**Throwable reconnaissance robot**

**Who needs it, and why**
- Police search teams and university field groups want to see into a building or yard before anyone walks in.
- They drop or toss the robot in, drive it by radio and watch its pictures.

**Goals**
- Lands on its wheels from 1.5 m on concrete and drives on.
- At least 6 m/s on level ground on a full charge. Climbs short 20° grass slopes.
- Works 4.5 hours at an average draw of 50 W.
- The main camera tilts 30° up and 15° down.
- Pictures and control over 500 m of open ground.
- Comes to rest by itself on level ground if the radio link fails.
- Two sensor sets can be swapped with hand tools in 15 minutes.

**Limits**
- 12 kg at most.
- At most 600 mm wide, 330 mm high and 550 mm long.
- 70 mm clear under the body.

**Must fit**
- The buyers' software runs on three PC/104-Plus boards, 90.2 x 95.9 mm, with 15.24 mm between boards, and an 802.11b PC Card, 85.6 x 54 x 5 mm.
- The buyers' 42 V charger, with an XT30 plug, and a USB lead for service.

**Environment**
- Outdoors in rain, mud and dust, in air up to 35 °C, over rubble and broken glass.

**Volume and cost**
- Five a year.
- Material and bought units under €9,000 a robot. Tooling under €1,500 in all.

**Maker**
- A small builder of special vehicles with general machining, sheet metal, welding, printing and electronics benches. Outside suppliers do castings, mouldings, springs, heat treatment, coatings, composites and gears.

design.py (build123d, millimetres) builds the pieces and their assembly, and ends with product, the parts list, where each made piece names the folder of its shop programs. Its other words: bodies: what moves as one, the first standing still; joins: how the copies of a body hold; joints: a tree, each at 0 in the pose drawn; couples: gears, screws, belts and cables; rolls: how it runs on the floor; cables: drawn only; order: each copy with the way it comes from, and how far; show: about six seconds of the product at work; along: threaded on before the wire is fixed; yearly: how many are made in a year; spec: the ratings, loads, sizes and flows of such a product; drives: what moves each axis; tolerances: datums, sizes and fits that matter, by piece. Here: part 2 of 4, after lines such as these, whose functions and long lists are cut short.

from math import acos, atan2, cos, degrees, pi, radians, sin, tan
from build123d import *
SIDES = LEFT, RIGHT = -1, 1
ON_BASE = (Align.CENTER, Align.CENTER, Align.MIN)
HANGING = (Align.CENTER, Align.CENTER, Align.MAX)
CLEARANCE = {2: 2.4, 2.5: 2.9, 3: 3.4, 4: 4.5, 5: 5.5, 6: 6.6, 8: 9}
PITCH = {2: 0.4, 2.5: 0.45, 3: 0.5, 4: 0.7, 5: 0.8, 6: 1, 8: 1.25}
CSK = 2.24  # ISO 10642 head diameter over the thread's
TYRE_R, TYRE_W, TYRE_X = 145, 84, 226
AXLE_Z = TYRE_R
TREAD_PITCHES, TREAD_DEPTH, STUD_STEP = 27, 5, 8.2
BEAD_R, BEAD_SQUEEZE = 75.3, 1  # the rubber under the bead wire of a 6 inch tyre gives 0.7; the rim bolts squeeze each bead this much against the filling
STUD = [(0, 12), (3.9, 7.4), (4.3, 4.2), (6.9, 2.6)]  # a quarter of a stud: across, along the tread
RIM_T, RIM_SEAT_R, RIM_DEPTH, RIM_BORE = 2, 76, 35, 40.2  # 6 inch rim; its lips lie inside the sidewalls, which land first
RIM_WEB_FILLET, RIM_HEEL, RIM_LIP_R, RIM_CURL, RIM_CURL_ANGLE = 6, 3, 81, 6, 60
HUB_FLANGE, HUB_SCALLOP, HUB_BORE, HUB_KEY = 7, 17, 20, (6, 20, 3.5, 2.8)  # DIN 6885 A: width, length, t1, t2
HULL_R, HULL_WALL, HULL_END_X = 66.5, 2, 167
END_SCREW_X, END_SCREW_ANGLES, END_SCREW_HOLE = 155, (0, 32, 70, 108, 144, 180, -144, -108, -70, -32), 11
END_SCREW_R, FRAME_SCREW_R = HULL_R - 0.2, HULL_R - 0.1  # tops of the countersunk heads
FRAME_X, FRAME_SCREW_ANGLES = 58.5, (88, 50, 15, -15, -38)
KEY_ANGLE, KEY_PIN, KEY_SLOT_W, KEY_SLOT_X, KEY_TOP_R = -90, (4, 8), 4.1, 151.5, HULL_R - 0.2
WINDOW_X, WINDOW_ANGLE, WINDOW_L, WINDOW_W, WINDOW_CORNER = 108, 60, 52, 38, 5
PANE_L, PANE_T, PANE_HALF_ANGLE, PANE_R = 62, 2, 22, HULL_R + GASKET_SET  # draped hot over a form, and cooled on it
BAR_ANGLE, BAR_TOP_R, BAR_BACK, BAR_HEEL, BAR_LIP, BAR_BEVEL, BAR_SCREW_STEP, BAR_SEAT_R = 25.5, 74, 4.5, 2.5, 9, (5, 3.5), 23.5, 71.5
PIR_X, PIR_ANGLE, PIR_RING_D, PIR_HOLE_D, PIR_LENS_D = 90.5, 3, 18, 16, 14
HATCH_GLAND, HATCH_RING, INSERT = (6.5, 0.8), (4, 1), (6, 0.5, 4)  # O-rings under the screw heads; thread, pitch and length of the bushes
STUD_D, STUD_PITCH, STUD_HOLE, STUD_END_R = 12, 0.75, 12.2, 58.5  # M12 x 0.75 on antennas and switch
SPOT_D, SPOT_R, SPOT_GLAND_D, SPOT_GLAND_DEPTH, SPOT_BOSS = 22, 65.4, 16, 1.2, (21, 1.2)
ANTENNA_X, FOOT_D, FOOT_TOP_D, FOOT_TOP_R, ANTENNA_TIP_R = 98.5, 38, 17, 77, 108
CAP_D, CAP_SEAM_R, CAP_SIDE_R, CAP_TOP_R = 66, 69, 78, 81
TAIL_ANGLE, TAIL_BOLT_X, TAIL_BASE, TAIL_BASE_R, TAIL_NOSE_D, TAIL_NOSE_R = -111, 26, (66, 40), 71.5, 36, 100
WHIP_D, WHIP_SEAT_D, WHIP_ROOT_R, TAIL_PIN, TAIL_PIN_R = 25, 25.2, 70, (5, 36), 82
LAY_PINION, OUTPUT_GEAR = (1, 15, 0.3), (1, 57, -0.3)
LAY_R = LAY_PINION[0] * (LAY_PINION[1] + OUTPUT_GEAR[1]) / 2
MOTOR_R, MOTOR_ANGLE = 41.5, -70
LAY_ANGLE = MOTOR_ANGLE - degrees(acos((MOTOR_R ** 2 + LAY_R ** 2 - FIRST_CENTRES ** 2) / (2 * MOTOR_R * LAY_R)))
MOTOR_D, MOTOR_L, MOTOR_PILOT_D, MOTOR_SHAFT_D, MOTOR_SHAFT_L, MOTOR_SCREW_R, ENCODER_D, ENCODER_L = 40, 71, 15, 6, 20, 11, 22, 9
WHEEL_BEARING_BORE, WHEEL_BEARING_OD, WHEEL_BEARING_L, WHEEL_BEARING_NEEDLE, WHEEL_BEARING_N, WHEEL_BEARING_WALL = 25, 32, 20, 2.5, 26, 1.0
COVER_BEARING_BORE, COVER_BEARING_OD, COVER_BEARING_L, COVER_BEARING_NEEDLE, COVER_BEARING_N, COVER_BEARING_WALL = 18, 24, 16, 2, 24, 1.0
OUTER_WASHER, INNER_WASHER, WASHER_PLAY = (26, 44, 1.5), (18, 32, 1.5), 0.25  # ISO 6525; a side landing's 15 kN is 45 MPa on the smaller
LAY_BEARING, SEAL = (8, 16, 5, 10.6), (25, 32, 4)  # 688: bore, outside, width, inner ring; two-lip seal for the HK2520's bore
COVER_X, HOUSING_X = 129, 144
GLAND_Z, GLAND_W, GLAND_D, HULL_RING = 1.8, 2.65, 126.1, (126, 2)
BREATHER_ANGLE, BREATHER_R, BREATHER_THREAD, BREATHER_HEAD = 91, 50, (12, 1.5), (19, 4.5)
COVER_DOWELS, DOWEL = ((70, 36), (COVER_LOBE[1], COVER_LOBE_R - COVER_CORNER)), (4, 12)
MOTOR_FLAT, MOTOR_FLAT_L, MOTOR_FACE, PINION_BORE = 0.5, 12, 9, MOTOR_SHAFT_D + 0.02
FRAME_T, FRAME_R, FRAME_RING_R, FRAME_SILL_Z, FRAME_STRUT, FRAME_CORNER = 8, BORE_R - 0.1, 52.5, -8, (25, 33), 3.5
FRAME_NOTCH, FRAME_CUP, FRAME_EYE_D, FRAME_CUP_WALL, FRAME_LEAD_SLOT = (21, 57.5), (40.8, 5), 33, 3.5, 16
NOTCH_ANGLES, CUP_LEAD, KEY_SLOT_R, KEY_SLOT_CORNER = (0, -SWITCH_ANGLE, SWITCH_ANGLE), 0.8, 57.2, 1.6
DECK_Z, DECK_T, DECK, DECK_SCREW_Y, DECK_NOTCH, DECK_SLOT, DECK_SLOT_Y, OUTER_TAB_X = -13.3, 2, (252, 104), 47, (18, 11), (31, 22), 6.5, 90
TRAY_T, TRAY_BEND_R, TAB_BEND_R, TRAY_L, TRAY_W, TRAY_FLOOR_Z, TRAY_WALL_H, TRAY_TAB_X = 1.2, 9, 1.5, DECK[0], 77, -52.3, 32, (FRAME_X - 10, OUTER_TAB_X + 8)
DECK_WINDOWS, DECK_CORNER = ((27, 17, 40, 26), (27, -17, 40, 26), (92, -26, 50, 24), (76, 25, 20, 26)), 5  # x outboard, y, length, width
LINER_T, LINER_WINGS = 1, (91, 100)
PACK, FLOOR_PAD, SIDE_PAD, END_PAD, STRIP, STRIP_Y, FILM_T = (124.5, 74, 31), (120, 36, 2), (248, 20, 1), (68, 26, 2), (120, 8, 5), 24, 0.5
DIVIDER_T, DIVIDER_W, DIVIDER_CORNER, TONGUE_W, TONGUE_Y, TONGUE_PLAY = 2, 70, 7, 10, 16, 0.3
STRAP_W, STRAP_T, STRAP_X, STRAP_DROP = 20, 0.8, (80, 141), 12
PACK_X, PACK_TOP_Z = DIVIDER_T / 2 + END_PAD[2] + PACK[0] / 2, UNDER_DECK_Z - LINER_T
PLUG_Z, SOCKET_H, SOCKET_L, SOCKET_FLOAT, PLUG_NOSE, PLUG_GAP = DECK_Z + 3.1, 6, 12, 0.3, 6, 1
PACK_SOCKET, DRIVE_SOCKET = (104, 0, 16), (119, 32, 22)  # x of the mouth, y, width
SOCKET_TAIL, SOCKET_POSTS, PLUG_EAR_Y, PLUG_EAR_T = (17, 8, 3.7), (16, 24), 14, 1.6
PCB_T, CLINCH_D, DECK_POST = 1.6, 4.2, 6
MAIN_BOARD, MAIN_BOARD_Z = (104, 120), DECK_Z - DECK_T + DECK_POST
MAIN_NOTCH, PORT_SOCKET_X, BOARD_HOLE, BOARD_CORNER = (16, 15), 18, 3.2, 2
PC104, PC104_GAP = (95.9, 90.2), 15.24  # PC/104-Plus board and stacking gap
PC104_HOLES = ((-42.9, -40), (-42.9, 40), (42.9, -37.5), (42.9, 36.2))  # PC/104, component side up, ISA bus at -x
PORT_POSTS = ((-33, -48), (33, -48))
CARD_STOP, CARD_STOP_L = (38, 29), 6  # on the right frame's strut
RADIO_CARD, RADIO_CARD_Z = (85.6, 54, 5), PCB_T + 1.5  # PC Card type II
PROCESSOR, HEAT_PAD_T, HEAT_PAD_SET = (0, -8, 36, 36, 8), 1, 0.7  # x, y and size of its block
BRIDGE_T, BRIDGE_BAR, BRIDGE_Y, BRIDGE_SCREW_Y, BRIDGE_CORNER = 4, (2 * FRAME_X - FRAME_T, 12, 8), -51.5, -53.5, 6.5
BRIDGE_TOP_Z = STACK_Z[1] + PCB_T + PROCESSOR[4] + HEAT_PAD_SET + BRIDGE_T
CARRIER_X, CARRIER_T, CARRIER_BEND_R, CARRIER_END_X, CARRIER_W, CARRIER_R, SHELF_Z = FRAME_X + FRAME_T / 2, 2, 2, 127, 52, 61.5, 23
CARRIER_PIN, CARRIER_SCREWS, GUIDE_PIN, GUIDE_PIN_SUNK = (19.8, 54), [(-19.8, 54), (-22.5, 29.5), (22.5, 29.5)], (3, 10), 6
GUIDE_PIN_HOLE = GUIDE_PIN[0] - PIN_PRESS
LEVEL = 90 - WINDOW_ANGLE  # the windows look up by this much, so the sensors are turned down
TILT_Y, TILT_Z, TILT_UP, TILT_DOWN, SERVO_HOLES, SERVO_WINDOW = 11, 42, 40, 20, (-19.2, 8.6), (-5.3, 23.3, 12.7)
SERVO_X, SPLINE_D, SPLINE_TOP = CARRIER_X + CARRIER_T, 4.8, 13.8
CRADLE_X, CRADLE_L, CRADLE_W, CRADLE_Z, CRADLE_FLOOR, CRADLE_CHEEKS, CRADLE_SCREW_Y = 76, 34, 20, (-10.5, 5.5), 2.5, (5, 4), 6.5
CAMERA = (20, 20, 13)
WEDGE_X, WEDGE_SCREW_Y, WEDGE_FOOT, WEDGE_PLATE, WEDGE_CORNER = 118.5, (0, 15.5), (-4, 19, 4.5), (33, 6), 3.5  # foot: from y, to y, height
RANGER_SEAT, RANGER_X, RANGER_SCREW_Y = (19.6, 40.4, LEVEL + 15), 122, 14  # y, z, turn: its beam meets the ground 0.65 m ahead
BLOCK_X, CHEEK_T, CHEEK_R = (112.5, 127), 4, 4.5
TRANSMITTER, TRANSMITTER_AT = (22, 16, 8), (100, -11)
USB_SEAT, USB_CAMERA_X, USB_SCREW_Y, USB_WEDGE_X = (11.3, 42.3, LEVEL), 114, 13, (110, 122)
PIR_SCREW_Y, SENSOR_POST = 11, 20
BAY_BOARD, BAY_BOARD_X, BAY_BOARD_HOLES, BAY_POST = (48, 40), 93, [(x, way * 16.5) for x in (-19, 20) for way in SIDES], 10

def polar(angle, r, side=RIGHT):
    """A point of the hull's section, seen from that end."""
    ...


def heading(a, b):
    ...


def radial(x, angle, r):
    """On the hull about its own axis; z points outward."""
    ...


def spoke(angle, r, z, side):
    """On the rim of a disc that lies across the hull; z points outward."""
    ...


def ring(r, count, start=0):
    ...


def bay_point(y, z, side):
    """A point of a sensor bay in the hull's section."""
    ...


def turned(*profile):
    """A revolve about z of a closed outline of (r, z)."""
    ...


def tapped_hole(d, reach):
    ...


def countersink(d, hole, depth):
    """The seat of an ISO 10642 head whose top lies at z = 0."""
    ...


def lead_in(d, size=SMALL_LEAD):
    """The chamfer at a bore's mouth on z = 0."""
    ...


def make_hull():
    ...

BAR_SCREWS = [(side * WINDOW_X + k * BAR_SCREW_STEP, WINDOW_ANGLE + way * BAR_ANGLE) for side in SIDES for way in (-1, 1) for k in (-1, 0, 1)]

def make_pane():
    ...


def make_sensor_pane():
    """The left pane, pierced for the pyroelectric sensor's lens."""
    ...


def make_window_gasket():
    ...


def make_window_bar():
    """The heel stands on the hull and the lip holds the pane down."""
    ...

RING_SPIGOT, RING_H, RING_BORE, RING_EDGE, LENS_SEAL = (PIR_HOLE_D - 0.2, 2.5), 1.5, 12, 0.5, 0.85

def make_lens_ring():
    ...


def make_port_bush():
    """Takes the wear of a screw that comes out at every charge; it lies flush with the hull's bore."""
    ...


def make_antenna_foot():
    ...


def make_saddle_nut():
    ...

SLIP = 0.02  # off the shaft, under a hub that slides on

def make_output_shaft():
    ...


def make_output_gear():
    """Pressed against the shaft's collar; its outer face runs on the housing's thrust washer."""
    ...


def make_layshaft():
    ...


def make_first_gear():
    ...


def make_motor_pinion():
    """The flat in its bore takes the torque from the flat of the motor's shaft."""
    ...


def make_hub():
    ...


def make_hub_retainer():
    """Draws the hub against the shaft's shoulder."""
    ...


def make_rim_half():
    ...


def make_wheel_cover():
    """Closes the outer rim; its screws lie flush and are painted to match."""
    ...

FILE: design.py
def tread_row(steps, rib_start):
    """One row of studs across the tread at +x, with a rib down each shoulder."""
    half = TYRE_W / 2
    star = [*STUD, *[(u, -v) for u, v in STUD[::-1]], *[(-u, -v) for u, v in STUD[1:]], *[(-u, v) for u, v in STUD[:0:-1]]]
    with BuildPart(mode=Mode.PRIVATE) as row:
        with BuildSketch(Plane.XZ.rotated((0, 0, -15))):
            with BuildLine():
                crown = ThreePointArc((TYRE_R - 4.5, -31), (TYRE_R, 0), (TYRE_R - 4.5, 31))
                for way, tip in ((-1, crown @ 0), (1, crown @ 1)):
                    ThreePointArc(tip, (131, way * 37), (117, way * (half - 1.5)))
                Line((117, 1.5 - half), (117, half - 1.5))
            make_face()
        revolve(axis=Axis.Z, revolution_arc=30)
        with BuildSketch(Plane((100, 0, 0), x_dir=(0, 0, 1), z_dir=(1, 0, 0))):
            with Locations(*[(k * STUD_STEP, 0) for k in steps]):
                Polygon(*star[::-1], align=None)
            for turn in (0, 180):
                Polygon((rib_start, -5), (33, -5), (half, -1.5), (half, 1.5), (33, 5), (rib_start, 5), align=None, rotation=turn)
        extrude(amount=TYRE_R, mode=Mode.INTERSECT)
    return row.part


def make_tyre():
    """One pitch, with its staggered rows of four and three studs, is repeated all round."""
    # Carcass and light foam filling are one solid
    half, bead, floor, pitch = TYRE_W / 2, RIM_DEPTH - RIM_T + BEAD_SQUEEZE, TYRE_R - TREAD_DEPTH, 360 / TREAD_PITCHES
    four, three = tread_row((-3, -1, 1, 3), 3 * STUD_STEP + 3), tread_row((-2, 0, 2), 3.3 * STUD_STEP)
    with BuildPart() as sector:
        with BuildSketch(Plane.XZ):
            with BuildLine():
                Polyline((BEAD_R, 0), (BEAD_R, bead - RIM_HEEL), (BEAD_R + RIM_HEEL, bead), (RIM_LIP_R + 3, bead), (89, bead + 4))
                ThreePointArc((89, bead + 4), (102, half), (113, half - 1.5))
                ThreePointArc((113, half - 1.5), (116, half - 0.7), (119, half - 3.5))
                ThreePointArc((119, half - 3.5), (128, 34), (floor - 4.5, 28.5))
                TangentArc((floor, 0), (floor - 4.5, 28.5), tangent=(0, 1))
                mirror(about=Plane.XZ)
            make_face()
        revolve(axis=Axis.Z, revolution_arc=pitch)
        add([four, three.rotate(Axis.Z, pitch / 2), four.rotate(Axis.Z, pitch)])
        with BuildSketch(Plane.XZ):
            Rectangle(2 * TYRE_R, 2 * TYRE_W, align=(Align.MIN, Align.CENTER))
        revolve(axis=Axis.Z, revolution_arc=pitch, mode=Mode.INTERSECT)
    skin = sector.faces().sort_by(SortBy.AREA)[:-2]
    return Part([Solid(Shell([face.rotate(Axis.Z, k * pitch) for k in range(TREAD_PITCHES) for face in skin]))])


# ---------------------------------------------------------------- chassis

FRAME_SCREW_REACH = 8 - (FRAME_SCREW_R - FRAME_R)
DECK_SCREW_REACH = 8 - DECK_T - TRAY_T


def frame_openings(side):
    motor = polar(MOTOR_ANGLE, MOTOR_R, side)
    with BuildSketch(mode=Mode.PRIVATE) as openings:
        Circle(FRAME_RING_R)
        with Locations((0, FRAME_SILL_Z)):
            Rectangle(200, 100, align=(Align.CENTER, Align.MAX), mode=Mode.SUBTRACT)
        with Locations(bay_point(0, sum(FRAME_STRUT) / 2, side)):
            Rectangle(200, FRAME_STRUT[1] - FRAME_STRUT[0], rotation=side * WINDOW_ANGLE, mode=Mode.SUBTRACT)
        with Locations(motor):
            Circle(FRAME_CUP[0] / 2 + FRAME_CUP_WALL, mode=Mode.SUBTRACT)
            with Locations((side * MOTOR_D / 2, -MOTOR_D / 2)):
                Rectangle(MOTOR_D, MOTOR_D, mode=Mode.SUBTRACT)
        fillet(openings.vertices(), FRAME_CORNER)
        with Locations(Location(motor, heading(motor, (0, 0)))):
            Circle(FRAME_EYE_D / 2)
            Rectangle(MOTOR_D * 0.75, FRAME_LEAD_SLOT, align=(Align.MIN, Align.CENTER))
    return openings.sketch


def frame_notch(angle):
    width, floor = FRAME_NOTCH
    with BuildSketch(mode=Mode.PRIVATE) as notch:
        with Locations(Location(polar(angle, floor), angle)):
            RectangleRounded(width, 20, FRAME_CORNER, align=(Align.CENTER, Align.MIN))
    return notch.sketch


def frame_outline(notches=NOTCH_ANGLES):
    """Its notches pass the nut plates of antennas, switch and tail."""
    with BuildSketch(mode=Mode.PRIVATE) as outline:
        Circle(FRAME_R)
        with Locations((0, DECK_Z)):
            Rectangle(200, 100, align=(Align.CENTER, Align.MAX), mode=Mode.SUBTRACT)
        add([frame_notch(angle) for angle in notches], mode=Mode.SUBTRACT)
    return outline.sketch


def frame_holes(side):
    return [bay_point(y, z, side) for y, z in CARRIER_SCREWS + [CARD_STOP] * (side == RIGHT)]


def bridge_screw(side):
    return side * BRIDGE_SCREW_Y, BRIDGE_TOP_Z - BRIDGE_BAR[2] / 2


def key_slot(side):
    """Its outline and depth: the left frame passes the hull's pin, and the right one stops on it."""
    with BuildSketch(mode=Mode.PRIVATE) as slot:
        with Locations(Location(polar(KEY_ANGLE, HULL_R, side), side * KEY_ANGLE)):
            RectangleRounded(KEY_SLOT_W, 2 * (HULL_R - KEY_SLOT_R), KEY_SLOT_CORNER)
    return slot.sketch, FRAME_T if side == LEFT else (FRAME_T + KEY_PIN[0]) / 2


def inner_frame(side):
    """z = 0 faces the computer; the cup on the other face steadies the motor's rear end."""
    slot, slot_depth = key_slot(side)
    with BuildPart() as frame:
        extrude(frame_outline(), amount=FRAME_T, dir=(0, 0, 1))
        extrude(frame_openings(side), amount=FRAME_T, dir=(0, 0, 1), mode=Mode.SUBTRACT)
        extrude(slot, amount=slot_depth, dir=(0, 0, 1), mode=Mode.SUBTRACT)
        with Locations((*polar(MOTOR_ANGLE, MOTOR_R, side), FRAME_T)):
            Hole(FRAME_CUP[0] / 2, FRAME_CUP[1])
            add(lead_in(FRAME_CUP[0], CUP_LEAD), mode=Mode.SUBTRACT)
        with Locations(*frame_holes(side)):
            Hole(1.5)
        with Locations(bay_point(*CARRIER_PIN, side)):
            Hole(GUIDE_PIN_HOLE / 2)
        with Locations((*bridge_screw(side), FRAME_T)):
            add(countersink(3, CLEARANCE[3], FRAME_T), mode=Mode.SUBTRACT)
        with Locations(*[spoke(a, FRAME_R, FRAME_T / 2, side) for a in FRAME_SCREW_ANGLES]):
            add(tapped_hole(3, FRAME_SCREW_REACH), mode=Mode.SUBTRACT)
        with Locations(*[Location((way * DECK_SCREW_Y, DECK_Z, FRAME_T / 2), (90, 0, 0)) for way in SIDES]):
            add(tapped_hole(3, DECK_SCREW_REACH), mode=Mode.SUBTRACT)
    return frame.part


def make_right_frame():
    return inner_frame(RIGHT)


def make_left_frame():
    return inner_frame(LEFT)


DECK_SCREWS = [(side * FRAME_X, way * DECK_SCREW_Y) for side in SIDES for way in SIDES]
TAB_SCREWS = [(side * OUTER_TAB_X, way * DECK_SCREW_Y) for side in SIDES for way in SIDES]
BOARD_POSTS = PC104_HOLES + PORT_POSTS
FLOAT_POSTS = tuple((side * (x - back), y) for x, y, _ in (PACK_SOCKET, DRIVE_SOCKET) for side in SIDES for back in SOCKET_POSTS)
DECK_POSTS = BOARD_POSTS + FLOAT_POSTS


def notched_plate(size, notch, corner):
    """The notch in the front edge clears the main switch."""
    with BuildSketch(mode=Mode.PRIVATE) as plate:
        RectangleRounded(*size, corner)
        with Locations((0, -size[1] / 2)):
            RectangleRounded(notch[0], 2 * notch[1], 2, mode=Mode.SUBTRACT)
    return plate.sketch


def tongue_slots():
    with BuildSketch(mode=Mode.PRIVATE) as slots:
        with GridLocations(0, 2 * TONGUE_Y, 1, 2):
            Rectangle(DIVIDER_T + TONGUE_PLAY, TONGUE_W + TONGUE_PLAY)
    return slots.sketch


def end_slots():
    """They pass the packs' plugs and leads and the gearbox covers' bosses."""
    with BuildSketch(mode=Mode.PRIVATE) as slots:
        with Locations(*[(side * DECK[0] / 2, DECK_SLOT_Y) for side in SIDES]):
            RectangleRounded(2 * DECK_SLOT[1], DECK_SLOT[0], 1)
    return slots.sketch


def deck_flat():
    with BuildSketch(mode=Mode.PRIVATE) as flat:
        add(notched_plate(DECK, DECK_NOTCH, 8))
        add([tongue_slots(), end_slots()], mode=Mode.SUBTRACT)
        for x, y, *size in DECK_WINDOWS:
            with Locations(*[(side * x, y) for side in SIDES]):
                RectangleRounded(*size, DECK_CORNER, mode=Mode.SUBTRACT)
        for d, holes in ((CLEARANCE[3], DECK_SCREWS), (CLINCH_D, [*DECK_POSTS, *TAB_SCREWS])):
            with Locations(*holes):
                Circle(d / 2, mode=Mode.SUBTRACT)
    return flat.sketch


def make_deck():
    with BuildPart() as deck:
        extrude(deck_flat(), amount=DECK_T)
    return deck.part


def make_deck_liner():
    """Keeps the packs off the deck and the heads of its standoffs; it lies between the tray's tabs."""
    with BuildPart() as liner:
        with BuildSketch():
            RectangleRounded(DECK[0], PACK[1], 2)
            add(notched_plate(LINER_WINGS, DECK_NOTCH, 2))
            add([tongue_slots(), end_slots()], mode=Mode.SUBTRACT)
        extrude(amount=LINER_T)
    return liner.part


TRAY_H = DECK_Z - DECK_T - TRAY_FLOOR_Z + TRAY_T


def make_battery_tray():
    """A channel that hangs under the deck by four tabs."""
    wall, top = TRAY_W / 2, TRAY_H
    with BuildPart() as tray:
        with BuildSketch(Plane.YZ) as section:
            Polygon((0, 0), (wall + TRAY_T, 0), (wall + TRAY_T, top - TRAY_T), (DECK[1] / 2, top - TRAY_T), (DECK[1] / 2, top), (wall, top),
                    (wall, TRAY_T), (0, TRAY_T), align=None)
            for corner, r in (((wall + TRAY_T, 0), TRAY_BEND_R + TRAY_T), ((wall, TRAY_T), TRAY_BEND_R),
                              ((wall, top), TAB_BEND_R + TRAY_T), ((wall + TRAY_T, top - TRAY_T), TAB_BEND_R)):
                fillet(section.vertices().sort_by_distance(corner)[0], r)
            mirror(about=Plane.YZ)
        extrude(amount=TRAY_L / 2, both=True)
        with BuildSketch(Plane.XZ):
            with Locations((0, TRAY_WALL_H)):
                Rectangle(TRAY_L, top, align=(Align.CENTER, Align.MIN))
            with GridLocations(sum(TRAY_TAB_X), 0, 2, 1):
                Rectangle(TRAY_TAB_X[1] - TRAY_TAB_X[0], 4 * top, mode=Mode.SUBTRACT)
        extrude(amount=DECK[1], both=True, mode=Mode.SUBTRACT)
        extrude(tongue_slots(), amount=TRAY_T, dir=(0, 0, 1), mode=Mode.SUBTRACT)
        with Locations(*DECK_SCREWS, *TAB_SCREWS):
            Hole(CLEARANCE[3] / 2)
    return tray.part


def make_pack_divider():
    """Its tongues stand in deck and tray, so that in a side landing one pack doesn't lie on the other; y = 0 is the tray's floor."""
    with BuildPart() as divider:
        with BuildSketch():
            RectangleRounded(DIVIDER_W, PACK_TOP_Z - TRAY_FLOOR_Z - TONGUE_PLAY, DIVIDER_CORNER, align=(Align.CENTER, Align.MIN))
            with Locations(*[(way * TONGUE_Y, -TRAY_T) for way in SIDES]):
                RectangleRounded(TONGUE_W, DECK_Z - TRAY_FLOOR_Z + TRAY_T, 1, align=(Align.CENTER, Align.MIN))
        extrude(amount=DIVIDER_T)
    return divider.part


def pad(size):
    with BuildPart(mode=Mode.PRIVATE) as foam:
        with BuildSketch():
            RectangleRounded(*size[:2], 3)
        extrude(amount=size[2])
    return foam.part


def make_floor_pad():
    return pad(FLOOR_PAD)


def make_side_pad():
    return pad(SIDE_PAD)


def make_end_pad():
    return pad(END_PAD)


def make_glide_strip():
    return pad(STRIP)


def make_glide_film():
    return pad((*STRIP[:2], FILM_T))


BRIDGE_SCREW_REACH = 16 - FRAME_T


def bridge_outline():
    (x, y, length, width, _), (span, bar, _) = PROCESSOR, BRIDGE_BAR
    with BuildSketch(mode=Mode.PRIVATE) as outline:
        with Locations((0, BRIDGE_Y)):
            Rectangle(span, bar)
        with Locations((x, BRIDGE_Y)):
            Rectangle(length, y + width / 2 - BRIDGE_Y, align=(Align.CENTER, Align.MIN))
        fillet([v for v in outline.vertices().group_by(Axis.Y)[1] if abs(v.X) < length], BRIDGE_CORNER)
    return outline.sketch


def bridge_ends():
    return [Location((side * BRIDGE_BAR[0] / 2, BRIDGE_SCREW_Y, -BRIDGE_BAR[2] / 2), (0, side * 90, 0)) for side in SIDES]


def make_heat_bridge():
    """z = 0 is its flat top."""
    with BuildPart() as bridge:
        extrude(bridge_outline(), amount=BRIDGE_T, dir=(0, 0, -1))
        with Locations((0, BRIDGE_Y)):
            Box(*BRIDGE_BAR, align=HANGING)
        with Locations(*bridge_ends()):
            add(tapped_hole(3, BRIDGE_SCREW_REACH), mode=Mode.SUBTRACT)
    return bridge.part


def make_main_board():
    with BuildPart() as board:
        extrude(notched_plate(MAIN_BOARD, MAIN_NOTCH, BOARD_CORNER), amount=PCB_T)
        with Locations(*BOARD_POSTS):
            Hole(BOARD_HOLE / 2)
    return board.part


# ---------------------------------------------------------------- sensor modules

def make_bay_board():
    with BuildPart() as board:
        with BuildSketch():
            RectangleRounded(*BAY_BOARD, BOARD_CORNER)
        extrude(amount=PCB_T)
        with Locations(*BAY_BOARD_HOLES):
            Hole(BOARD_HOLE / 2)
    return board.part


PIR_POSTS = [(PIR_X, way * PIR_SCREW_Y) for way in SIDES]
BAY_POSTS = [(BAY_BOARD_X - x, y) for x, y in BAY_BOARD_HOLES]
FOOT_HOLES = [*CARRIER_SCREWS, CARRIER_PIN]
SHELF_HOLES = ((CLINCH_D, PIR_POSTS + BAY_POSTS), (CLEARANCE[3], [(WEDGE_X, way * WEDGE_SCREW_Y[1]) for way in (-1, 0, 1)]))
SERVO_SCREWS = [(TILT_Y + y, TILT_Z) for y in SERVO_HOLES]


def carrier_foot():
    """(y, z) of the bay."""
    with BuildSketch(mode=Mode.PRIVATE) as foot:
        with Locations((0, SHELF_Z + CARRIER_BEND_R)):
            Rectangle(CARRIER_W, CARRIER_R, align=(Align.CENTER, Align.MIN))
        Circle(CARRIER_R, mode=Mode.INTERSECT)
        with Locations((TILT_Y + SERVO_WINDOW[0], TILT_Z)):
            Rectangle(*SERVO_WINDOW[1:], mode=Mode.SUBTRACT)
    return foot.sketch


def carrier_shelf():
    """(x, y) of the bay."""
    with BuildSketch(mode=Mode.PRIVATE) as shelf:
        with Locations((SERVO_X + CARRIER_BEND_R, 0)):
            Rectangle(CARRIER_END_X - SERVO_X - CARRIER_BEND_R, CARRIER_W, align=(Align.MIN, Align.CENTER))
        fillet(shelf.vertices().group_by(Axis.X)[-1], 3)
    return shelf.sketch


def make_sensor_carrier():
    """The same for both bays; its origin lies on the axle, in the face that bears on the frame."""
    with BuildPart() as carrier:
        with BuildSketch(Plane.YZ):
            add(carrier_foot())
            for d, holes in ((CLEARANCE[3], FOOT_HOLES), (2, SERVO_SCREWS)):
                with Locations(*holes):
                    Circle(d / 2, mode=Mode.SUBTRACT)
        extrude(amount=CARRIER_T)
        revolve(carrier.faces().sort_by(Axis.Z)[0], Axis((CARRIER_T + CARRIER_BEND_R, 0, SHELF_Z + CARRIER_BEND_R), (0, -1, 0)), 90)
        with BuildSketch(Plane((-CARRIER_X, 0, SHELF_Z))):
            add(carrier_shelf())
            for d, holes in SHELF_HOLES:
                with Locations(*holes):
                    Circle(d / 2, mode=Mode.SUBTRACT)
        extrude(amount=-CARRIER_T)
    return carrier.part


SPLINE_BORE, SPLINE_DEPTH, PIVOT_BORE = SPLINE_D - 0.1, SERVO_X + SPLINE_TOP - CRADLE_X, GUIDE_PIN[0] + 0.1


def make_camera_cradle():
    """x is the tilt axis; the near cheek is pressed on the servo's spline, and the far one runs on a pin."""
    low, high = CRADLE_Z
    with BuildPart() as cradle:
        with Locations((0, 0, low)):
            Box(CRADLE_L, CRADLE_W, high - low, align=(Align.MIN, Align.CENTER, Align.MIN))
        with Locations((CRADLE_CHEEKS[0], 0, low + CRADLE_FLOOR)):
            Box(CRADLE_L - sum(CRADLE_CHEEKS), CRADLE_W, high - low, align=(Align.MIN, Align.CENTER, Align.MIN), mode=Mode.SUBTRACT)
        with Locations(Rot(0, -90, 0)):
            CounterBoreHole(CLEARANCE[2] / 2, SPLINE_BORE / 2, SPLINE_DEPTH, CRADLE_CHEEKS[0])
        with Locations(Plane.YZ.offset(CRADLE_L)):
            Hole(PIVOT_BORE / 2, CRADLE_CHEEKS[1])
            with GridLocations(2 * CRADLE_SCREW_Y, 0, 2, 1):
                Hole(CLEARANCE[2] / 2, CRADLE_CHEEKS[1])
    return cradle.part


WEDGE_REACH, SENSOR_REACH = 5, 6  # long enough for the taps to pass through foot and plate
WEDGE_HOLES = [Location((0, y, SHELF_Z), (180, 0, 0)) for y in WEDGE_SCREW_Y]


def seat(y, z, turn):
    """A face in the bay, turned down from the window by that angle."""
    return Pos(0, y, z) * Rot(turn, 0, 0)


RANGER_HOLES = [seat(*RANGER_SEAT) * Pos(RANGER_X - WEDGE_X, way * RANGER_SCREW_Y) for way in SIDES]
USB_HOLES = [seat(*USB_SEAT) * Pos(WEDGE_X - USB_CAMERA_X, way * USB_SCREW_Y) for way in SIDES]


def wedge_outline(y, z, turn):
    """(y, z) of the bay: a foot on the shelf and a sloping plate, which overhangs the way to a carrier screw."""
    (front, back, foot), (length, thickness), slope = WEDGE_FOOT, WEDGE_PLATE, tan(radians(turn))
    end = [tuple((seat(y, z, turn) * Pos(0, length / 2, -down)).position)[1:] for down in (thickness, 0)]
    throat, toe = (back, z + (back - y) * slope - thickness / cos(radians(turn))), (y + (SHELF_Z + foot - z) / slope, SHELF_Z + foot)
    nose = [toe, (front, toe[1])] if toe[0] > front else [(front, z + (front - y) * slope)]
    with BuildSketch(mode=Mode.PRIVATE) as outline:
        Polygon((front, SHELF_Z), (back, SHELF_Z), throat, *end, *nose, align=None)
        fillet([outline.vertices().sort_by_distance(corner)[0] for corner in (throat, *nose[:-1])], WEDGE_CORNER)
    return outline.sketch


def cheek_outline():
    """The range finder's wedge, with an eye for the tilt pivot."""
    with BuildSketch(mode=Mode.PRIVATE) as outline:
        add(wedge_outline(*RANGER_SEAT))
        with Locations(Location((TILT_Y, TILT_Z), RANGER_SEAT[2])):
            Circle(CHEEK_R)
            Rectangle(2 * CHEEK_R, 2 * CHEEK_R, align=(Align.CENTER, Align.MAX))
        fillet(outline.vertices().sort_by_distance((TILT_Y, TILT_Z))[2:4], WEDGE_CORNER)
    return outline.sketch


def make_pivot_block():
    """Carries the cradle's far pivot, and aims the range finder at the ground ahead."""
    start, end = (x - WEDGE_X for x in BLOCK_X)
    with BuildPart() as block:
        for outline, length in ((wedge_outline(*RANGER_SEAT), end - start), (cheek_outline(), CHEEK_T)):
            with BuildSketch(Plane.YZ.offset(start)):
                add(outline)
            extrude(amount=length, dir=(1, 0, 0))
        with Locations(Pos(0, TILT_Y, TILT_Z) * Rot(0, 90, 0)):
            Hole(GUIDE_PIN[0] / 2)
        for d, reach, holes in ((3, WEDGE_REACH, WEDGE_HOLES), (2, SENSOR_REACH, RANGER_HOLES)):
            with Locations(*holes):
                add(tapped_hole(d, reach), mode=Mode.SUBTRACT)
    return block.part


def make_camera_wedge():
    """Holds the USB camera level."""
    with BuildPart() as wedge:
        with BuildSketch(Plane.YZ.offset(WEDGE_X - USB_WEDGE_X[1])):
            add(wedge_outline(*USB_SEAT))
        extrude(amount=USB_WEDGE_X[1] - USB_WEDGE_X[0], dir=(1, 0, 0))
        for reach, holes in ((WEDGE_REACH, WEDGE_HOLES), (SENSOR_REACH, USB_HOLES)):
            with Locations(*holes):
                add(tapped_hole(3, reach), mode=Mode.SUBTRACT)
    return wedge.part


# ---------------------------------------------------------------- standard parts

def hexagon(across_flats, height):
    with BuildPart(mode=Mode.PRIVATE) as prism:
        with BuildSketch():
            RegularPolygon(across_flats / 2, 6, major_radius=False)
        extrude(amount=height, dir=(0, 0, 1))
    return prism.part


def screw(d, length, head, key, socket_depth):
    """head: its outline from the shank's top to the rim of the top face."""
    with BuildPart(mode=Mode.PRIVATE) as part:
        add(turned((0, -length), (0.4 * d, -length), (d / 2, 0.1 * d - length), *head, (0, head[-1][1])))
        with Locations((0, 0, head[-1][1] - socket_depth)):
            add(hexagon(key, socket_depth), mode=Mode.SUBTRACT)
    return part.part


def cap_screw(d, length):
    """ISO 4762"""
    head, key = {2: (3.8, 1.5), 2.5: (4.5, 2), 3: (5.5, 2.5), 4: (7, 3), 5: (8.5, 4), 6: (10, 5), 8: (13, 6)}[d]
    return screw(d, length, [(d / 2, 0), (head / 2, 0), (head / 2, 0.9 * d), (head / 2 - 0.1 * d, d)], key, 0.55 * d)


def button_screw(d, length):
    """ISO 7380"""
    r, h = 0.95 * d, 0.55 * d
    return screw(d, length, [(d / 2, 0), (r, 0), (r, 0.15 * h), (0.9 * r, 0.4 * h), (0.7 * r, 0.75 * h), (0.42 * r, h)], {3: 2, 4: 2.5}[d], 0.6 * h)


def countersunk_screw(d, length):
    """ISO 10642"""
    return screw(d, length, [(d / 2, (1 - CSK) * d / 2), (CSK * d / 2, 0)], {2.5: 1.5, 3: 2, 6: 4}[d], 0.44 * d)


def clinch_nut():
    """M3; the body stands on z = 0 and the shank lies in the sheet."""
    return turned((1.5, -0.9), (CLINCH_D / 2, -0.9), (CLINCH_D / 2, 0), (3.15, 0), (3.15, 1.5), (1.5, 1.5))


def nut(d, collar=0):
    """ISO 4032, or ISO 7040 with the height of its nylon collar."""
    flats, height = {3: (5.5, 2.4), 5: (8, 4.7), 6: (10, 5.2)}[d]
    with BuildPart(mode=Mode.PRIVATE) as part:
        add(hexagon(flats, height))
        add(turned((0, 0), (flats / 2, 0), (0.58 * flats, 0.1 * d), (0.58 * flats, height - 0.1 * d), (flats / 2, height), (0, height)), mode=Mode.INTERSECT)
        if collar:
            with Locations((0, 0, height)):
                Cone(0.47 * flats, 0.4 * flats, collar, align=ON_BASE)
        Hole(d / 2)
    return part.part


def tube(bore, outside, length):
    return turned((bore / 2, 0), (outside / 2, 0), (outside / 2, length), (bore / 2, length))


def dowel(d, length):
    """ISO 2338"""
    return turned((0, 0), (0.4 * d, 0), (d / 2, 0.1 * d), (d / 2, length - 0.1 * d), (0.4 * d, length), (0, length))


def bearing_rings(bore, outside, width, inner):
    seat, r, gap = bore / 2, outside / 2, inner / 2 + 0.3
    return (turned((seat + 0.3, 0), (inner / 2, 0), (inner / 2, width), (seat + 0.3, width), (seat, width - 0.3), (seat, 0.3)),
            turned((gap, 0), (r - 0.3, 0), (r, 0.3), (r, width - 0.3), (r - 0.3, width), (gap, width)))


def make_wheel_bearing_cup():
    with BuildPart() as cup:
        Cylinder(WHEEL_BEARING_OD / 2, WHEEL_BEARING_L)
        fillet(cup.edges().filter_by(GeomType.CIRCLE), 0.8 * WHEEL_BEARING_WALL)  # drawn and rolled over
        Cylinder(WHEEL_BEARING_OD / 2 - WHEEL_BEARING_WALL, WHEEL_BEARING_L - 2 * WHEEL_BEARING_WALL, mode=Mode.SUBTRACT)
        Cylinder(WHEEL_BEARING_BORE / 2 + 0.2 * WHEEL_BEARING_NEEDLE, WHEEL_BEARING_L, mode=Mode.SUBTRACT)  # the lips keep the cage in
    return Pos(0, 0, WHEEL_BEARING_L / 2) * cup.part


def make_wheel_bearing_needles():
    middle, room = (WHEEL_BEARING_BORE + WHEEL_BEARING_NEEDLE) / 2, WHEEL_BEARING_L - 2 * WHEEL_BEARING_WALL
    with BuildPart() as needles:
        Cylinder(middle + 0.25 * WHEEL_BEARING_NEEDLE, room - 0.2)  # the cage
        Cylinder(middle - 0.2 * WHEEL_BEARING_NEEDLE, room, mode=Mode.SUBTRACT)
        with PolarLocations(middle, WHEEL_BEARING_N):
            Cylinder(WHEEL_BEARING_NEEDLE / 2 - 0.01, room - 0.4 * WHEEL_BEARING_NEEDLE - 0.6)
    return Pos(0, 0, WHEEL_BEARING_L / 2) * needles.part


def make_cover_bearing_cup():
    with BuildPart() as cup:
        Cylinder(COVER_BEARING_OD / 2, COVER_BEARING_L)
        fillet(cup.edges().filter_by(GeomType.CIRCLE), 0.8 * COVER_BEARING_WALL)  # drawn and rolled over
        Cylinder(COVER_BEARING_OD / 2 - COVER_BEARING_WALL, COVER_BEARING_L - 2 * COVER_BEARING_WALL, mode=Mode.SUBTRACT)
        Cylinder(COVER_BEARING_BORE / 2 + 0.2 * COVER_BEARING_NEEDLE, COVER_BEARING_L, mode=Mode.SUBTRACT)  # the lips keep the cage in
    return Pos(0, 0, COVER_BEARING_L / 2) * cup.part


def make_cover_bearing_needles():
    middle, room = (COVER_BEARING_BORE + COVER_BEARING_NEEDLE) / 2, COVER_BEARING_L - 2 * COVER_BEARING_WALL
    with BuildPart() as needles:
        Cylinder(middle + 0.25 * COVER_BEARING_NEEDLE, room - 0.2)  # the cage
        Cylinder(middle - 0.2 * COVER_BEARING_NEEDLE, room, mode=Mode.SUBTRACT)
        with PolarLocations(middle, COVER_BEARING_N):
            Cylinder(COVER_BEARING_NEEDLE / 2 - 0.01, room - 0.4 * COVER_BEARING_NEEDLE - 0.6)
    return Pos(0, 0, COVER_BEARING_L / 2) * needles.part


def thrust_washer(bore, outside, thickness):
    """ISO 6525, steel with a PTFE face."""
    return tube(bore + WASHER_PLAY, outside - WASHER_PLAY, thickness)


def spring_pin(d, length):
    """ISO 8752, as it sits in its hole."""
    with BuildPart(mode=Mode.PRIVATE) as pin:
        Cylinder(d / 2, length)
        chamfer(pin.edges().filter_by(GeomType.CIRCLE), 0.1 * d)
        Hole(0.3 * d)
        Box(d, 0.1 * d, length, align=(Align.MIN, Align.CENTER, Align.CENTER), mode=Mode.SUBTRACT)
    return pin.part


def o_ring(bore, cord):
    with BuildPart(mode=Mode.PRIVATE) as part:
        Torus((bore + cord) / 2, cord / 2)
    return part.part


def parallel_key(width, length, *_):
    with BuildPart(mode=Mode.PRIVATE) as key:
        with BuildSketch():
            SlotOverall(length, width)
        extrude(amount=width)
        chamfer(key.edges().group_by(Axis.Z)[0] + key.edges().group_by(Axis.Z)[-1], 0.3)
    return key.part


STANDOFF_AF, STANDOFF_UNDERCUT = 5.5, 1.5 * PITCH[3]
STACK_STANDOFF, SENSOR_STANDOFF = (PC104_GAP, 6, 6), (SENSOR_POST, 6, 6)  # hexagon, stud, depth of thread
CARD_STANDOFF, COVER_STANDOFF = (CARD_STOP_L, 6, 4.5), (RIM_DEPTH - RIM_T, 8, 8)


def standoff(length, stud, depth):
    """Hexagonal, male-female, M3; the stud points down from z = 0."""
    with BuildPart(mode=Mode.PRIVATE) as post:
        Cylinder(0.59 * STANDOFF_AF, length, align=ON_BASE)
        chamfer(post.edges().filter_by(GeomType.CIRCLE), 0.08 * STANDOFF_AF)
        with BuildSketch():
            RegularPolygon(STANDOFF_AF / 2, 6, major_radius=False, rotation=30)
        extrude(amount=length, mode=Mode.INTERSECT)
        with Locations((0, 0, length)):
            Cylinder(1.5, depth, align=HANGING, mode=Mode.SUBTRACT)
        Cylinder(1.5 - 0.65 * PITCH[3], STANDOFF_UNDERCUT, align=HANGING)
        with Locations((0, 0, -STANDOFF_UNDERCUT)):
            Cylinder(1.5, stud - STANDOFF_UNDERCUT, align=HANGING)
        chamfer(post.edges().group_by(Axis.Z)[0], 0.6 * PITCH[3])
    return post.part

def standoff_threads(length, stud, depth):
    return [{"male": True, "d": 3, "pitch": PITCH[3], "from": [0, 0, -STANDOFF_UNDERCUT], "to": [0, 0, -stud]},
            {"male": False, "d": 3, "pitch": PITCH[3], "from": [0, 0, length], "to": [0, 0, length - depth]}]


def make_shaft_seal():
    """The air side lies on z = 0."""
    r, room, w = SEAL[0] / 2, (SEAL[1] - SEAL[0]) / 2, SEAL[2]
    case = [(0.93, 0), (1, 0.1), (1, 0.9), (0.93, 1), (0.76, 1), (0.72, 0.95), (0.72, 0.28)]
    lips = [(0.3, 0.28), (0.25, 0.42), (0.4, 0.6), (0.4, 0.74), (0.3, 0.95), (0.23, 0.95), (0, 0.72), (0.205, 0.28), (0.2, 0.18), (0, 0.1), (0, 0.04), (0.22, 0)]
    return turned(*[(r + a * room, b * w) for a, b in case], *[(r + a * w, b * w) for a, b in lips])


# ---------------------------------------------------------------- bought units

MOTOR_TERMINALS = ((13.2, -4), (13.2, 4))


def make_motor_stator():
    """The mounting face lies on z = 0; the can is behind it."""
    r = MOTOR_D / 2
    with BuildPart() as stator:
        add(turned((3.05, 2), (MOTOR_PILOT_D / 2 - 0.03, 2), (MOTOR_PILOT_D / 2 - 0.03, 0), (r, 0), (r, 0.8 - MOTOR_L), (r - 0.8, -MOTOR_L), (3.05, -MOTOR_L),
                   (3.05, 12 - MOTOR_L), (16.5, 12 - MOTOR_L), (16.5, -7), (3.05, -7)))
        with Locations(*ring(MOTOR_SCREW_R, 3, 180)):
            Hole(1.5, 5.5)
        with Locations(*[(*at, -MOTOR_L) for at in MOTOR_TERMINALS]):
            Box(0.5, 2.8, 6, align=HANGING)
    return stator.part


def make_motor_rotor():
    r, end = (MOTOR_SHAFT_D - SLIP) / 2, MOTOR_SHAFT_L
    with BuildPart() as rotor:
        add(turned((0, end), (r - 0.4, end), (r, end - 0.4), (r, -7.2), (16, -7.2), (16, 12.2 - MOTOR_L), (r, 12.2 - MOTOR_L), (r, -MOTOR_L - 5), (0, -MOTOR_L - 5)))
        with Locations((MOTOR_SHAFT_D / 2 - MOTOR_FLAT, 0, end - MOTOR_FLAT_L)):
            Box(MOTOR_SHAFT_D, MOTOR_SHAFT_D, end, align=(Align.MIN, Align.CENTER, Align.MIN), mode=Mode.SUBTRACT)
    return rotor.part


def make_encoder():
    r = ENCODER_D / 2
    return turned((3.3, 0), (r, 0), (r, 1 - ENCODER_L), (r - 1, -ENCODER_L), (0, -ENCODER_L), (0, -6), (3.3, -6))


def make_breather():
    (d, _), (head, high) = BREATHER_THREAD, BREATHER_HEAD
    return turned((2.5, 0), (2.5, -8), (d / 2 - 0.8, -8), (d / 2, -7.2), (d / 2, 0), (head / 2, 0), (head / 2, high - 1.2), (head / 2 - 1.2, high), (0, high), (0, 0))


def make_stub_antenna():
    """z = 0 is the shoulder above the stud."""
    tip, end = ANTENNA_TIP_R - FOOT_TOP_R, STUD_END_R - FOOT_TOP_R
    with BuildPart() as antenna:
        add(turned((0, end + 6), (2, end + 6), (2, end), (STUD_D / 2 - 0.5, end), (STUD_D / 2, end + 0.5), (STUD_D / 2, 0), (8.2, 0), (8.2, 4.5),
                   (3.6, 13.5), (3.3, tip), (0, tip)))
        fillet(antenna.edges().sort_by(Axis.Z)[-1], 1.2)
    return antenna.part


def make_video_antenna():
    """A puck with a hollow stud and a coaxial jack in it; z = 0 is the shoulder above the stud."""
    (boss, rise), r, end = SPOT_BOSS, CAP_D / 2, STUD_END_R - SPOT_R
    seam, side, top = (at - SPOT_R for at in (CAP_SEAM_R, CAP_SIDE_R, CAP_TOP_R))
    with BuildPart() as puck:
        with BuildSketch(Plane.XZ):
            with BuildLine():
                wall = Polyline((5, top), (0, top), (0, end + 6), (2, end + 6), (2, end), (STUD_D / 2 - 0.5, end), (STUD_D / 2, end + 0.5),
                                (STUD_D / 2, SPOT_GLAND_DEPTH), (SPOT_GLAND_D / 2, SPOT_GLAND_DEPTH), (SPOT_GLAND_D / 2, 0), (boss / 2, 0),
                                (boss / 2, rise), (r, rise), (r, seam - 0.3), (r - 0.3, seam), (r, seam + 0.3), (r, side - 0.5), (r - 1, side + 0.5))
                TangentArc(wall @ 0, wall @ 1, tangent=(1, 0))
            make_face()
        revolve(axis=Axis.Z)
        with Locations((0, 0, top)):
            Hole(1.5, 8)
    return puck.part


SWITCH_DEPTH = 18


def make_main_switch():
    """Sealed, with a rubber knob over the plunger; z = 0 is the panel."""
    # The panel gasket that comes with it is drawn as part of its collar
    with BuildPart() as switch:
        add(turned((0, 3 - SWITCH_DEPTH), (5.3, 3 - SWITCH_DEPTH), (5.3, -8), (STUD_D / 2, -7.3), (STUD_D / 2, 0), (8.7, 0), (8.7, 2.5), (6.5, 5.5), (5, 5.5),
                   (5, 7), (3.8, 9), (1.8, 9.8), (0, 9.8)))
        with Locations(*[(way * 2.5, 0, 3 - SWITCH_DEPTH) for way in SIDES]):
            Box(0.5, 2, 3, align=HANGING)
    return switch.part


def make_sensor_lens():
    """Its skirt passes through the ring and snaps out behind it."""
    r, skirt, back = PIR_LENS_D / 2 - 0.05, RING_BORE / 2 - 0.1, -RING_SPIGOT[1]
    with BuildPart() as lens:
        with BuildSketch(Plane.XZ):
            with BuildLine():
                Polyline((r, 1.5), (r, LENS_SEAL), (skirt, LENS_SEAL), (skirt, back), (skirt + 0.45, back), (skirt - 0.2, back - 1.3), (skirt - 0.6, back - 1.3), (skirt - 0.6, 1.7))
                TangentArc((0, 3), (skirt - 0.6, 1.7), tangent=(1, 0))
                Line((0, 3), (0, 3.6))
                TangentArc((0, 3.6), (r, 1.5), tangent=(1, 0))
            make_face()
        revolve(axis=Axis.Z)
    return lens.part


OUTBOARD_OF = (Align.MIN, Align.CENTER, Align.CENTER)
INBOARD_OF = (Align.MAX, Align.CENTER, Align.CENTER)
PLUG_H, NOSE_WALL = 5, 1.4


def plug(width, length):
    """Two power and four signal contacts in a tapered nose; the origin is the middle of its socket's mouth."""
    with BuildPart(mode=Mode.PRIVATE) as part:
        with Locations((PLUG_GAP, 0, 0)):
            Box(PLUG_NOSE, width - 2 * NOSE_WALL, SOCKET_H - 2 * NOSE_WALL, align=INBOARD_OF)
            chamfer(part.faces().sort_by(Axis.X)[0].edges(), 1)
            Box(length, width - 2, PLUG_H, align=OUTBOARD_OF)
    return part.part


def socket(width):
    """The holes in its tail are wider than the standoffs, so that it finds its plug."""
    with BuildPart(mode=Mode.PRIVATE) as part:
        Box(SOCKET_L, width, SOCKET_H, align=INBOARD_OF)
        Box(PLUG_NOSE + 0.5, width - 2 * NOSE_WALL + 0.1, SOCKET_H - 2 * NOSE_WALL + 0.1, align=INBOARD_OF, mode=Mode.SUBTRACT)
        with Locations((-SOCKET_L, 0, -SOCKET_H / 2)):
            Box(*SOCKET_TAIL, align=(Align.MAX, Align.CENTER, Align.MIN))
        with Locations(*[(-back, 0) for back in SOCKET_POSTS]):
            Hole(CLINCH_D / 2 + SOCKET_FLOAT)
    return part.part


def make_drive_plug():
    mouth, _, width = DRIVE_SOCKET
    with BuildPart() as part:
        add(plug(width, COVER_X - mouth - PLUG_GAP))
        with BuildSketch(Plane.YZ.offset(COVER_X - mouth)):
            SlotCenterToCenter(2 * PLUG_EAR_Y, SOCKET_H)
            with GridLocations(2 * PLUG_EAR_Y, 0, 2, 1):
                Circle(BOARD_HOLE / 2, mode=Mode.SUBTRACT)
        extrude(amount=-PLUG_EAR_T)
    return part.part


def make_battery_pack():
    """Its leads leave its top at the outer end."""
    with BuildPart() as pack:
        Box(*PACK, align=HANGING)
        fillet(pack.edges(), 3)
    return pack.part


def make_pull_strap():
    """Stuck under a pack; its end hangs free below the gearbox cover, a finger's length inside the hull."""
    length, bend = STRAP_X[1] - STRAP_X[0], 3
    with BuildPart() as strap:
        with BuildSketch(Plane.XZ) as side:
            Polygon((0, 0), (0, -STRAP_T), (length - STRAP_T, -STRAP_T), (length - STRAP_T, -STRAP_DROP), (length, -STRAP_DROP), (length, 0), align=None)
            for corner, r in (((length, 0), bend + STRAP_T), ((length - STRAP_T, -STRAP_T), bend)):
                fillet(side.vertices().sort_by_distance(corner)[0], r)
        extrude(amount=STRAP_W / 2, both=True)
    return strap.part


def make_thermal_pad():
    with BuildPart() as sheet:
        Box(*PROCESSOR[2:4], HEAT_PAD_T, align=ON_BASE)
    return sheet.part


def pc104_board(chips, pins):
    """PC/104-Plus module with its ISA and PCI sockets; pins go down into the module below."""
    buses = ((-39, 1.3, 10.2, 73), (40.6, 0.6, 8, 62))
    with BuildPart(mode=Mode.PRIVATE) as board:
        Box(*PC104, PCB_T, align=ON_BASE)
        with Locations(*PC104_HOLES):
            Hole(1.6)
        for x, y, width, length in buses:
            with Locations((x, y, PCB_T)):
                Box(width, length - 4, 11, align=ON_BASE)
            if pins:
                with Locations((x, y, 0)):
                    Box(width, length - 4, PC104_GAP - 11, align=HANGING)
        for x, y, *size in chips:
            with Locations((x, y, PCB_T)):
                Box(*size, align=ON_BASE)
    return board.part


def make_processor_board():
    return pc104_board([PROCESSOR, (0, 27, 56, 12, 5), (0, -39, 40, 6, 7), (26, -12, 10, 20, 2), (-46.4, 0, 3, 16, 5)], False)


def make_frame_grabber():
    return pc104_board([(-8, 0, 20, 20, 3), (18, 10, 14, 14, 2), (0, 38, 44, 6, 7), (46.4, 0, 3, 20, 5)], True)


def make_card_adapter():
    with BuildPart() as adapter:
        add(pc104_board([], True))
        with Locations((0, 0, PCB_T)):
            Box(100, 100, 12, align=ON_BASE, mode=Mode.SUBTRACT)
        with Locations((-3, 0, PCB_T)):
            Box(RADIO_CARD[0] - 10, RADIO_CARD[1] + 4, RADIO_CARD_Z - PCB_T + RADIO_CARD[2] + 0.6, align=ON_BASE)
        with Locations((4.5, 0, RADIO_CARD_Z)):
            Box(RADIO_CARD[0], RADIO_CARD[1] - 0.04, RADIO_CARD[2], align=ON_BASE, mode=Mode.SUBTRACT)
    return adapter.part


def make_radio_card():
    with BuildPart() as card:
        Box(*RADIO_CARD, align=ON_BASE)
    return card.part


def make_servo_case():
    """Micro servo: the underside of its ears lies on z = 0, the output on z."""
    middle, length, width = SERVO_WINDOW[0], SERVO_WINDOW[1] - 0.5, SERVO_WINDOW[2] - 0.5
    with BuildPart() as case:
        with BuildSketch(Plane.XY.offset(-15.9)):
            with Locations((middle, 0)):
                RectangleRounded(length, width, 0.6)
        extrude(amount=22.7)
        with BuildSketch():
            with Locations((middle, 0)):
                RectangleRounded(32.3, width, 1)
            with Locations(*[(x, 0) for x in SERVO_HOLES]):
                Circle(1.1, mode=Mode.SUBTRACT)
        extrude(amount=2.5)
        with BuildSketch(Plane.XY.offset(6.8)):
            Circle(5.8)
            with Locations((-6.6, 0)):
                Circle(2.8)
        extrude(amount=4)
        with Locations((0, 0, 10.8)):
            Hole(SPLINE_D / 2 + 0.1, 2)
    return case.part


def make_servo_output():
    with BuildPart() as output:
        with Locations((0, 0, SPLINE_TOP)):
            Cylinder(SPLINE_D / 2, 5, align=HANGING)
            Hole(1, 4)
        with Locations((0, 0, SPLINE_TOP)):
            with PolarLocations(SPLINE_D / 2, 21):
                Box(0.48, 0.3, 2.6, align=HANGING, mode=Mode.SUBTRACT)
    return output.part


def lens_barrel(d, start, end):
    return turned((0, start), (d / 2, start), (d / 2, end - 0.6), (d / 2 - 0.6, end), (0.36 * d, end), (0.22 * d, end - 1.6), (0, end - 1))


def make_tilt_camera():
    """z is the line of sight; the origin lies on the tilt axis."""
    back = CRADLE_Z[0] + CRADLE_FLOOR
    with BuildPart() as camera:
        with Locations((0, 0, back)):
            Box(*CAMERA, align=ON_BASE)
        fillet(camera.edges().filter_by(Axis.Z), 1)
        add(lens_barrel(13, back + CAMERA[2], 16))
        with Locations(Plane.YZ.offset(CAMERA[0] / 2)):
            with GridLocations(2 * CRADLE_SCREW_Y, 0, 2, 1):
                Hole(1, 5)
    return camera.part


def eared_module(screw_y, width, d=3):
    """The strip by which a small sensor is screwed down."""
    with BuildPart(mode=Mode.PRIVATE) as strip:
        with BuildSketch():
            RectangleRounded(width, 2 * screw_y + 2.5 * d, d)
            with GridLocations(0, 2 * screw_y, 1, 2):
                Circle(d / 2 + 0.1, mode=Mode.SUBTRACT)
        extrude(amount=PCB_T)
    return strip.part


def make_range_finder():
    with BuildPart() as ranger:
        add(eared_module(RANGER_SCREW_Y, 10.4, 2))
        Box(8, 22, PCB_T + 7.2, align=ON_BASE)
        with Locations((0, -7, PCB_T + 7.2), (0, 7, PCB_T + 7.2)):
            Hole(2.8, 1)
    return ranger.part


def make_video_transmitter():
    with BuildPart() as can:
        Box(*TRANSMITTER, align=ON_BASE)
        fillet(can.edges().filter_by(Axis.Z), 1)
    return can.part


def make_usb_camera():
    with BuildPart() as camera:
        add(eared_module(USB_SCREW_Y, 26))
        Box(18, 18, 6, align=ON_BASE)
        add(lens_barrel(18, 6, 16))
    return camera.part


def make_pyro_sensor():
    with BuildPart() as sensor:
        add(eared_module(PIR_SCREW_Y, 16))
        with Locations((0, -(SHELF_Z + SENSOR_POST + 16) * tan(radians(PIR_ANGLE)))):
            add(turned((0, 0), (4.6, 0), (4.6, 12), (4.1, 12), (4.1, 16.5), (0, 16.5)))
    return sensor.part


# ---------------------------------------------------------------- the robot

AXLE = Pos(0, 0, AXLE_Z)
FLIP = Rot(180, 0, 0)
BOTH_WAYS = (Rot(0, 0, 0), Rot(0, 0, 180))


def on_hull(x, angle, r):
    return AXLE * radial(x, angle, r)


def across(side, x, at=(0, 0), turn=0):
    """In the hull's section at that station; z points outboard."""
    return Location(Plane((side * x, 0, AXLE_Z), x_dir=(0, side, 0), z_dir=(side, 0, 0))) * Pos(*at) * Rot(0, 0, turn)


def on_wheel(side, x, at=(0, 0)):
    """Turned so that a gap of the output gear faces the layshaft."""
    return across(side, x, turn=heading((0, 0), polar(LAY_ANGLE, LAY_R, side)) + 180 / OUTPUT_GEAR[1]) * Pos(*at)


def on_layshaft(side, x, turn=0):
    return across(side, x, polar(LAY_ANGLE, LAY_R, side), turn)


def to_layshaft(side):
    return heading(polar(MOTOR_ANGLE, MOTOR_R, side), polar(LAY_ANGLE, LAY_R, side))


def on_motor(side, x):
    return across(side, x, polar(MOTOR_ANGLE, MOTOR_R, side), to_layshaft(side))


def in_bay(side, x, y=0, z=0):
    return on_hull(0, WINDOW_ANGLE, 0) * BOTH_WAYS[side == LEFT] * Pos(x, y, z)


def on_deck(side, x, y, z):
    """x points outboard."""
    return AXLE * Pos(side * x, y, z) * BOTH_WAYS[side == LEFT]


OUTBOARD = Location(Plane.YZ)
TAIL = on_hull(0, TAIL_ANGLE, 0)
TILT = in_bay(RIGHT, 0) * seat(TILT_Y, TILT_Z, LEVEL)
WEDGES = {side: on_hull(side * WEDGE_X, WINDOW_ANGLE, 0) for side in SIDES}
RANGER, USB_CAMERA = (on_hull(x, WINDOW_ANGLE, 0) * seat(*at) for x, at in ((RANGER_X, RANGER_SEAT), (-USB_CAMERA_X, USB_SEAT)))
LENS = on_hull(-PIR_X, WINDOW_ANGLE - PIR_ANGLE, PANE_R + PANE_T)
BARS = [on_hull(side * WINDOW_X, WINDOW_ANGLE + way * BAR_ANGLE, HULL_R) * BOTH_WAYS[way < 0] for side in SIDES for way in SIDES]
STUDS_X = (-ANTENNA_X, ANTENNA_X, 0)
WEB_X = (TYRE_X - RIM_T, TYRE_X + RIM_T)
PAD_Z, SIDE_PAD_Z, PACK_FOOT_Z = PACK_TOP_Z - PACK[2] / 2, TRAY_FLOOR_Z - TRAY_T + TRAY_WALL_H - SIDE_PAD[1] / 2, PACK_TOP_Z - PACK[2]
STRIPS = [(side * PACK_X, way * STRIP_Y) for side in SIDES for way in SIDES]

if __name__ == "__main__":
    tyre, rim, hub, wheel_cover, shaft = make_tyre(), make_rim_half(), make_hub(), make_wheel_cover(), make_output_shaft()
    output_gear, layshaft, first_gear, pinion = make_output_gear(), make_layshaft(), make_first_gear(), make_motor_pinion()
    stator, rotor, encoder, seal, breather = make_motor_stator(), make_motor_rotor(), make_encoder(), make_shaft_seal(), make_breather()
    bar, window_gasket, foot, antenna, saddle_nut = make_window_bar(), make_window_gasket(), make_antenna_foot(), make_stub_antenna(), make_saddle_nut()
    carrier, bay_board, pack, side_pad, end_pad = make_sensor_carrier(), make_bay_board(), make_battery_pack(), make_side_pad(), make_end_pad()
    wheel_cup, wheel_needles, cover_cup, cover_needles = make_wheel_bearing_cup(), make_wheel_bearing_needles(), make_cover_bearing_cup(), make_cover_bearing_needles()
    lay_rings = bearing_rings(*LAY_BEARING)
    outer_washer, inner_washer, key_pin, guide_pin, tail_pin = thrust_washer(*OUTER_WASHER), thrust_washer(*INNER_WASHER), dowel(*KEY_PIN), dowel(*GUIDE_PIN), spring_pin(*TAIL_PIN)
    floor_pad, strip, film, strap, port_bush, port_ring = make_floor_pad(), make_glide_strip(), make_glide_film(), make_pull_strap(), make_port_bush(), o_ring(*HATCH_RING)
    pack_socket, drive_socket, drive_plug, button3x5 = socket(PACK_SOCKET[2]), socket(DRIVE_SOCKET[2]), make_drive_plug(), button_screw(3, 5)
    pack_plug = plug(PACK_SOCKET[2], SOCKET_L)
    end_screw, flush3x8, flush3x16 = countersunk_screw(6, 12), countersunk_screw(3, 8), countersunk_screw(3, 16)
    m2x6, m2x8, m25x8, m3x8, m4x20 = cap_screw(2, 6), cap_screw(2, 8), cap_screw(2.5, 8), cap_screw(3, 8), cap_screw(4, 20)
    m6x12, m6x14, m6x20, m8x25, button3x6, button4x12 = cap_screw(6, 12), cap_screw(6, 14), cap_screw(6, 20), cap_screw(8, 25), button_screw(3, 6), button_screw(4, 12)
    m3_nut, m6_nut, retainer, cover_dowel = nut(3), nut(6, 1.8), make_hub_retainer(), dowel(*DOWEL)
    hull_ring, stud_ring, thin_ring, hub_key = o_ring(*HULL_RING), o_ring(STUD_D, 1.5), o_ring(STUD_D, 1), parallel_key(*HUB_KEY)
    m3_clinch, deck_post, bay_post = clinch_nut(), tube(3, CLINCH_D, DECK_POST), tube(3, CLINCH_D, BAY_POST)
    stack_post, sensor_post, cover_post = standoff(*STACK_STANDOFF), standoff(*SENSOR_STANDOFF), standoff(*COVER_STANDOFF)
    in_keyway = Location(Plane((HUB_BORE / 2 - HUB_KEY[2], 0, 0), x_dir=(0, 0, 1), z_dir=(1, 0, 0)))

    assembly = Compound(children=[
        AXLE * make_hull(),  # Hull-1
        *[on_hull(s * END_SCREW_X, a, END_SCREW_R) * end_screw for s in SIDES for a in END_SCREW_ANGLES],  # End screw, thread lock
        *[on_hull(s * FRAME_X, a, FRAME_SCREW_R) * flush3x8 for s in SIDES for a in FRAME_SCREW_ANGLES],  # Frame screw, thread lock
        on_hull(FRAME_X, KEY_ANGLE, KEY_TOP_R) * FLIP * key_pin,  # Chassis key pin-1
        *[on_hull(s * WINDOW_X, WINDOW_ANGLE, HULL_R) * window_gasket for s in SIDES],  # Window gasket
        on_hull(-WINDOW_X, WINDOW_ANGLE, PANE_R) * make_sensor_pane(),  # Left window pane-1
        on_hull(WINDOW_X, WINDOW_ANGLE, PANE_R) * make_pane(),  # Right window pane-1
        *[place * bar for place in BARS],  # Window bar
        *[on_hull(x, a, BAR_SEAT_R) * m25x8 for x, a in BAR_SCREWS],  # Bar screw, nylon patch
        LENS * make_lens_ring(),  # Lens ring-1
        LENS * Pos(0, 0, LENS_SEAL / 2) * thin_ring,  # Lens O-ring-1
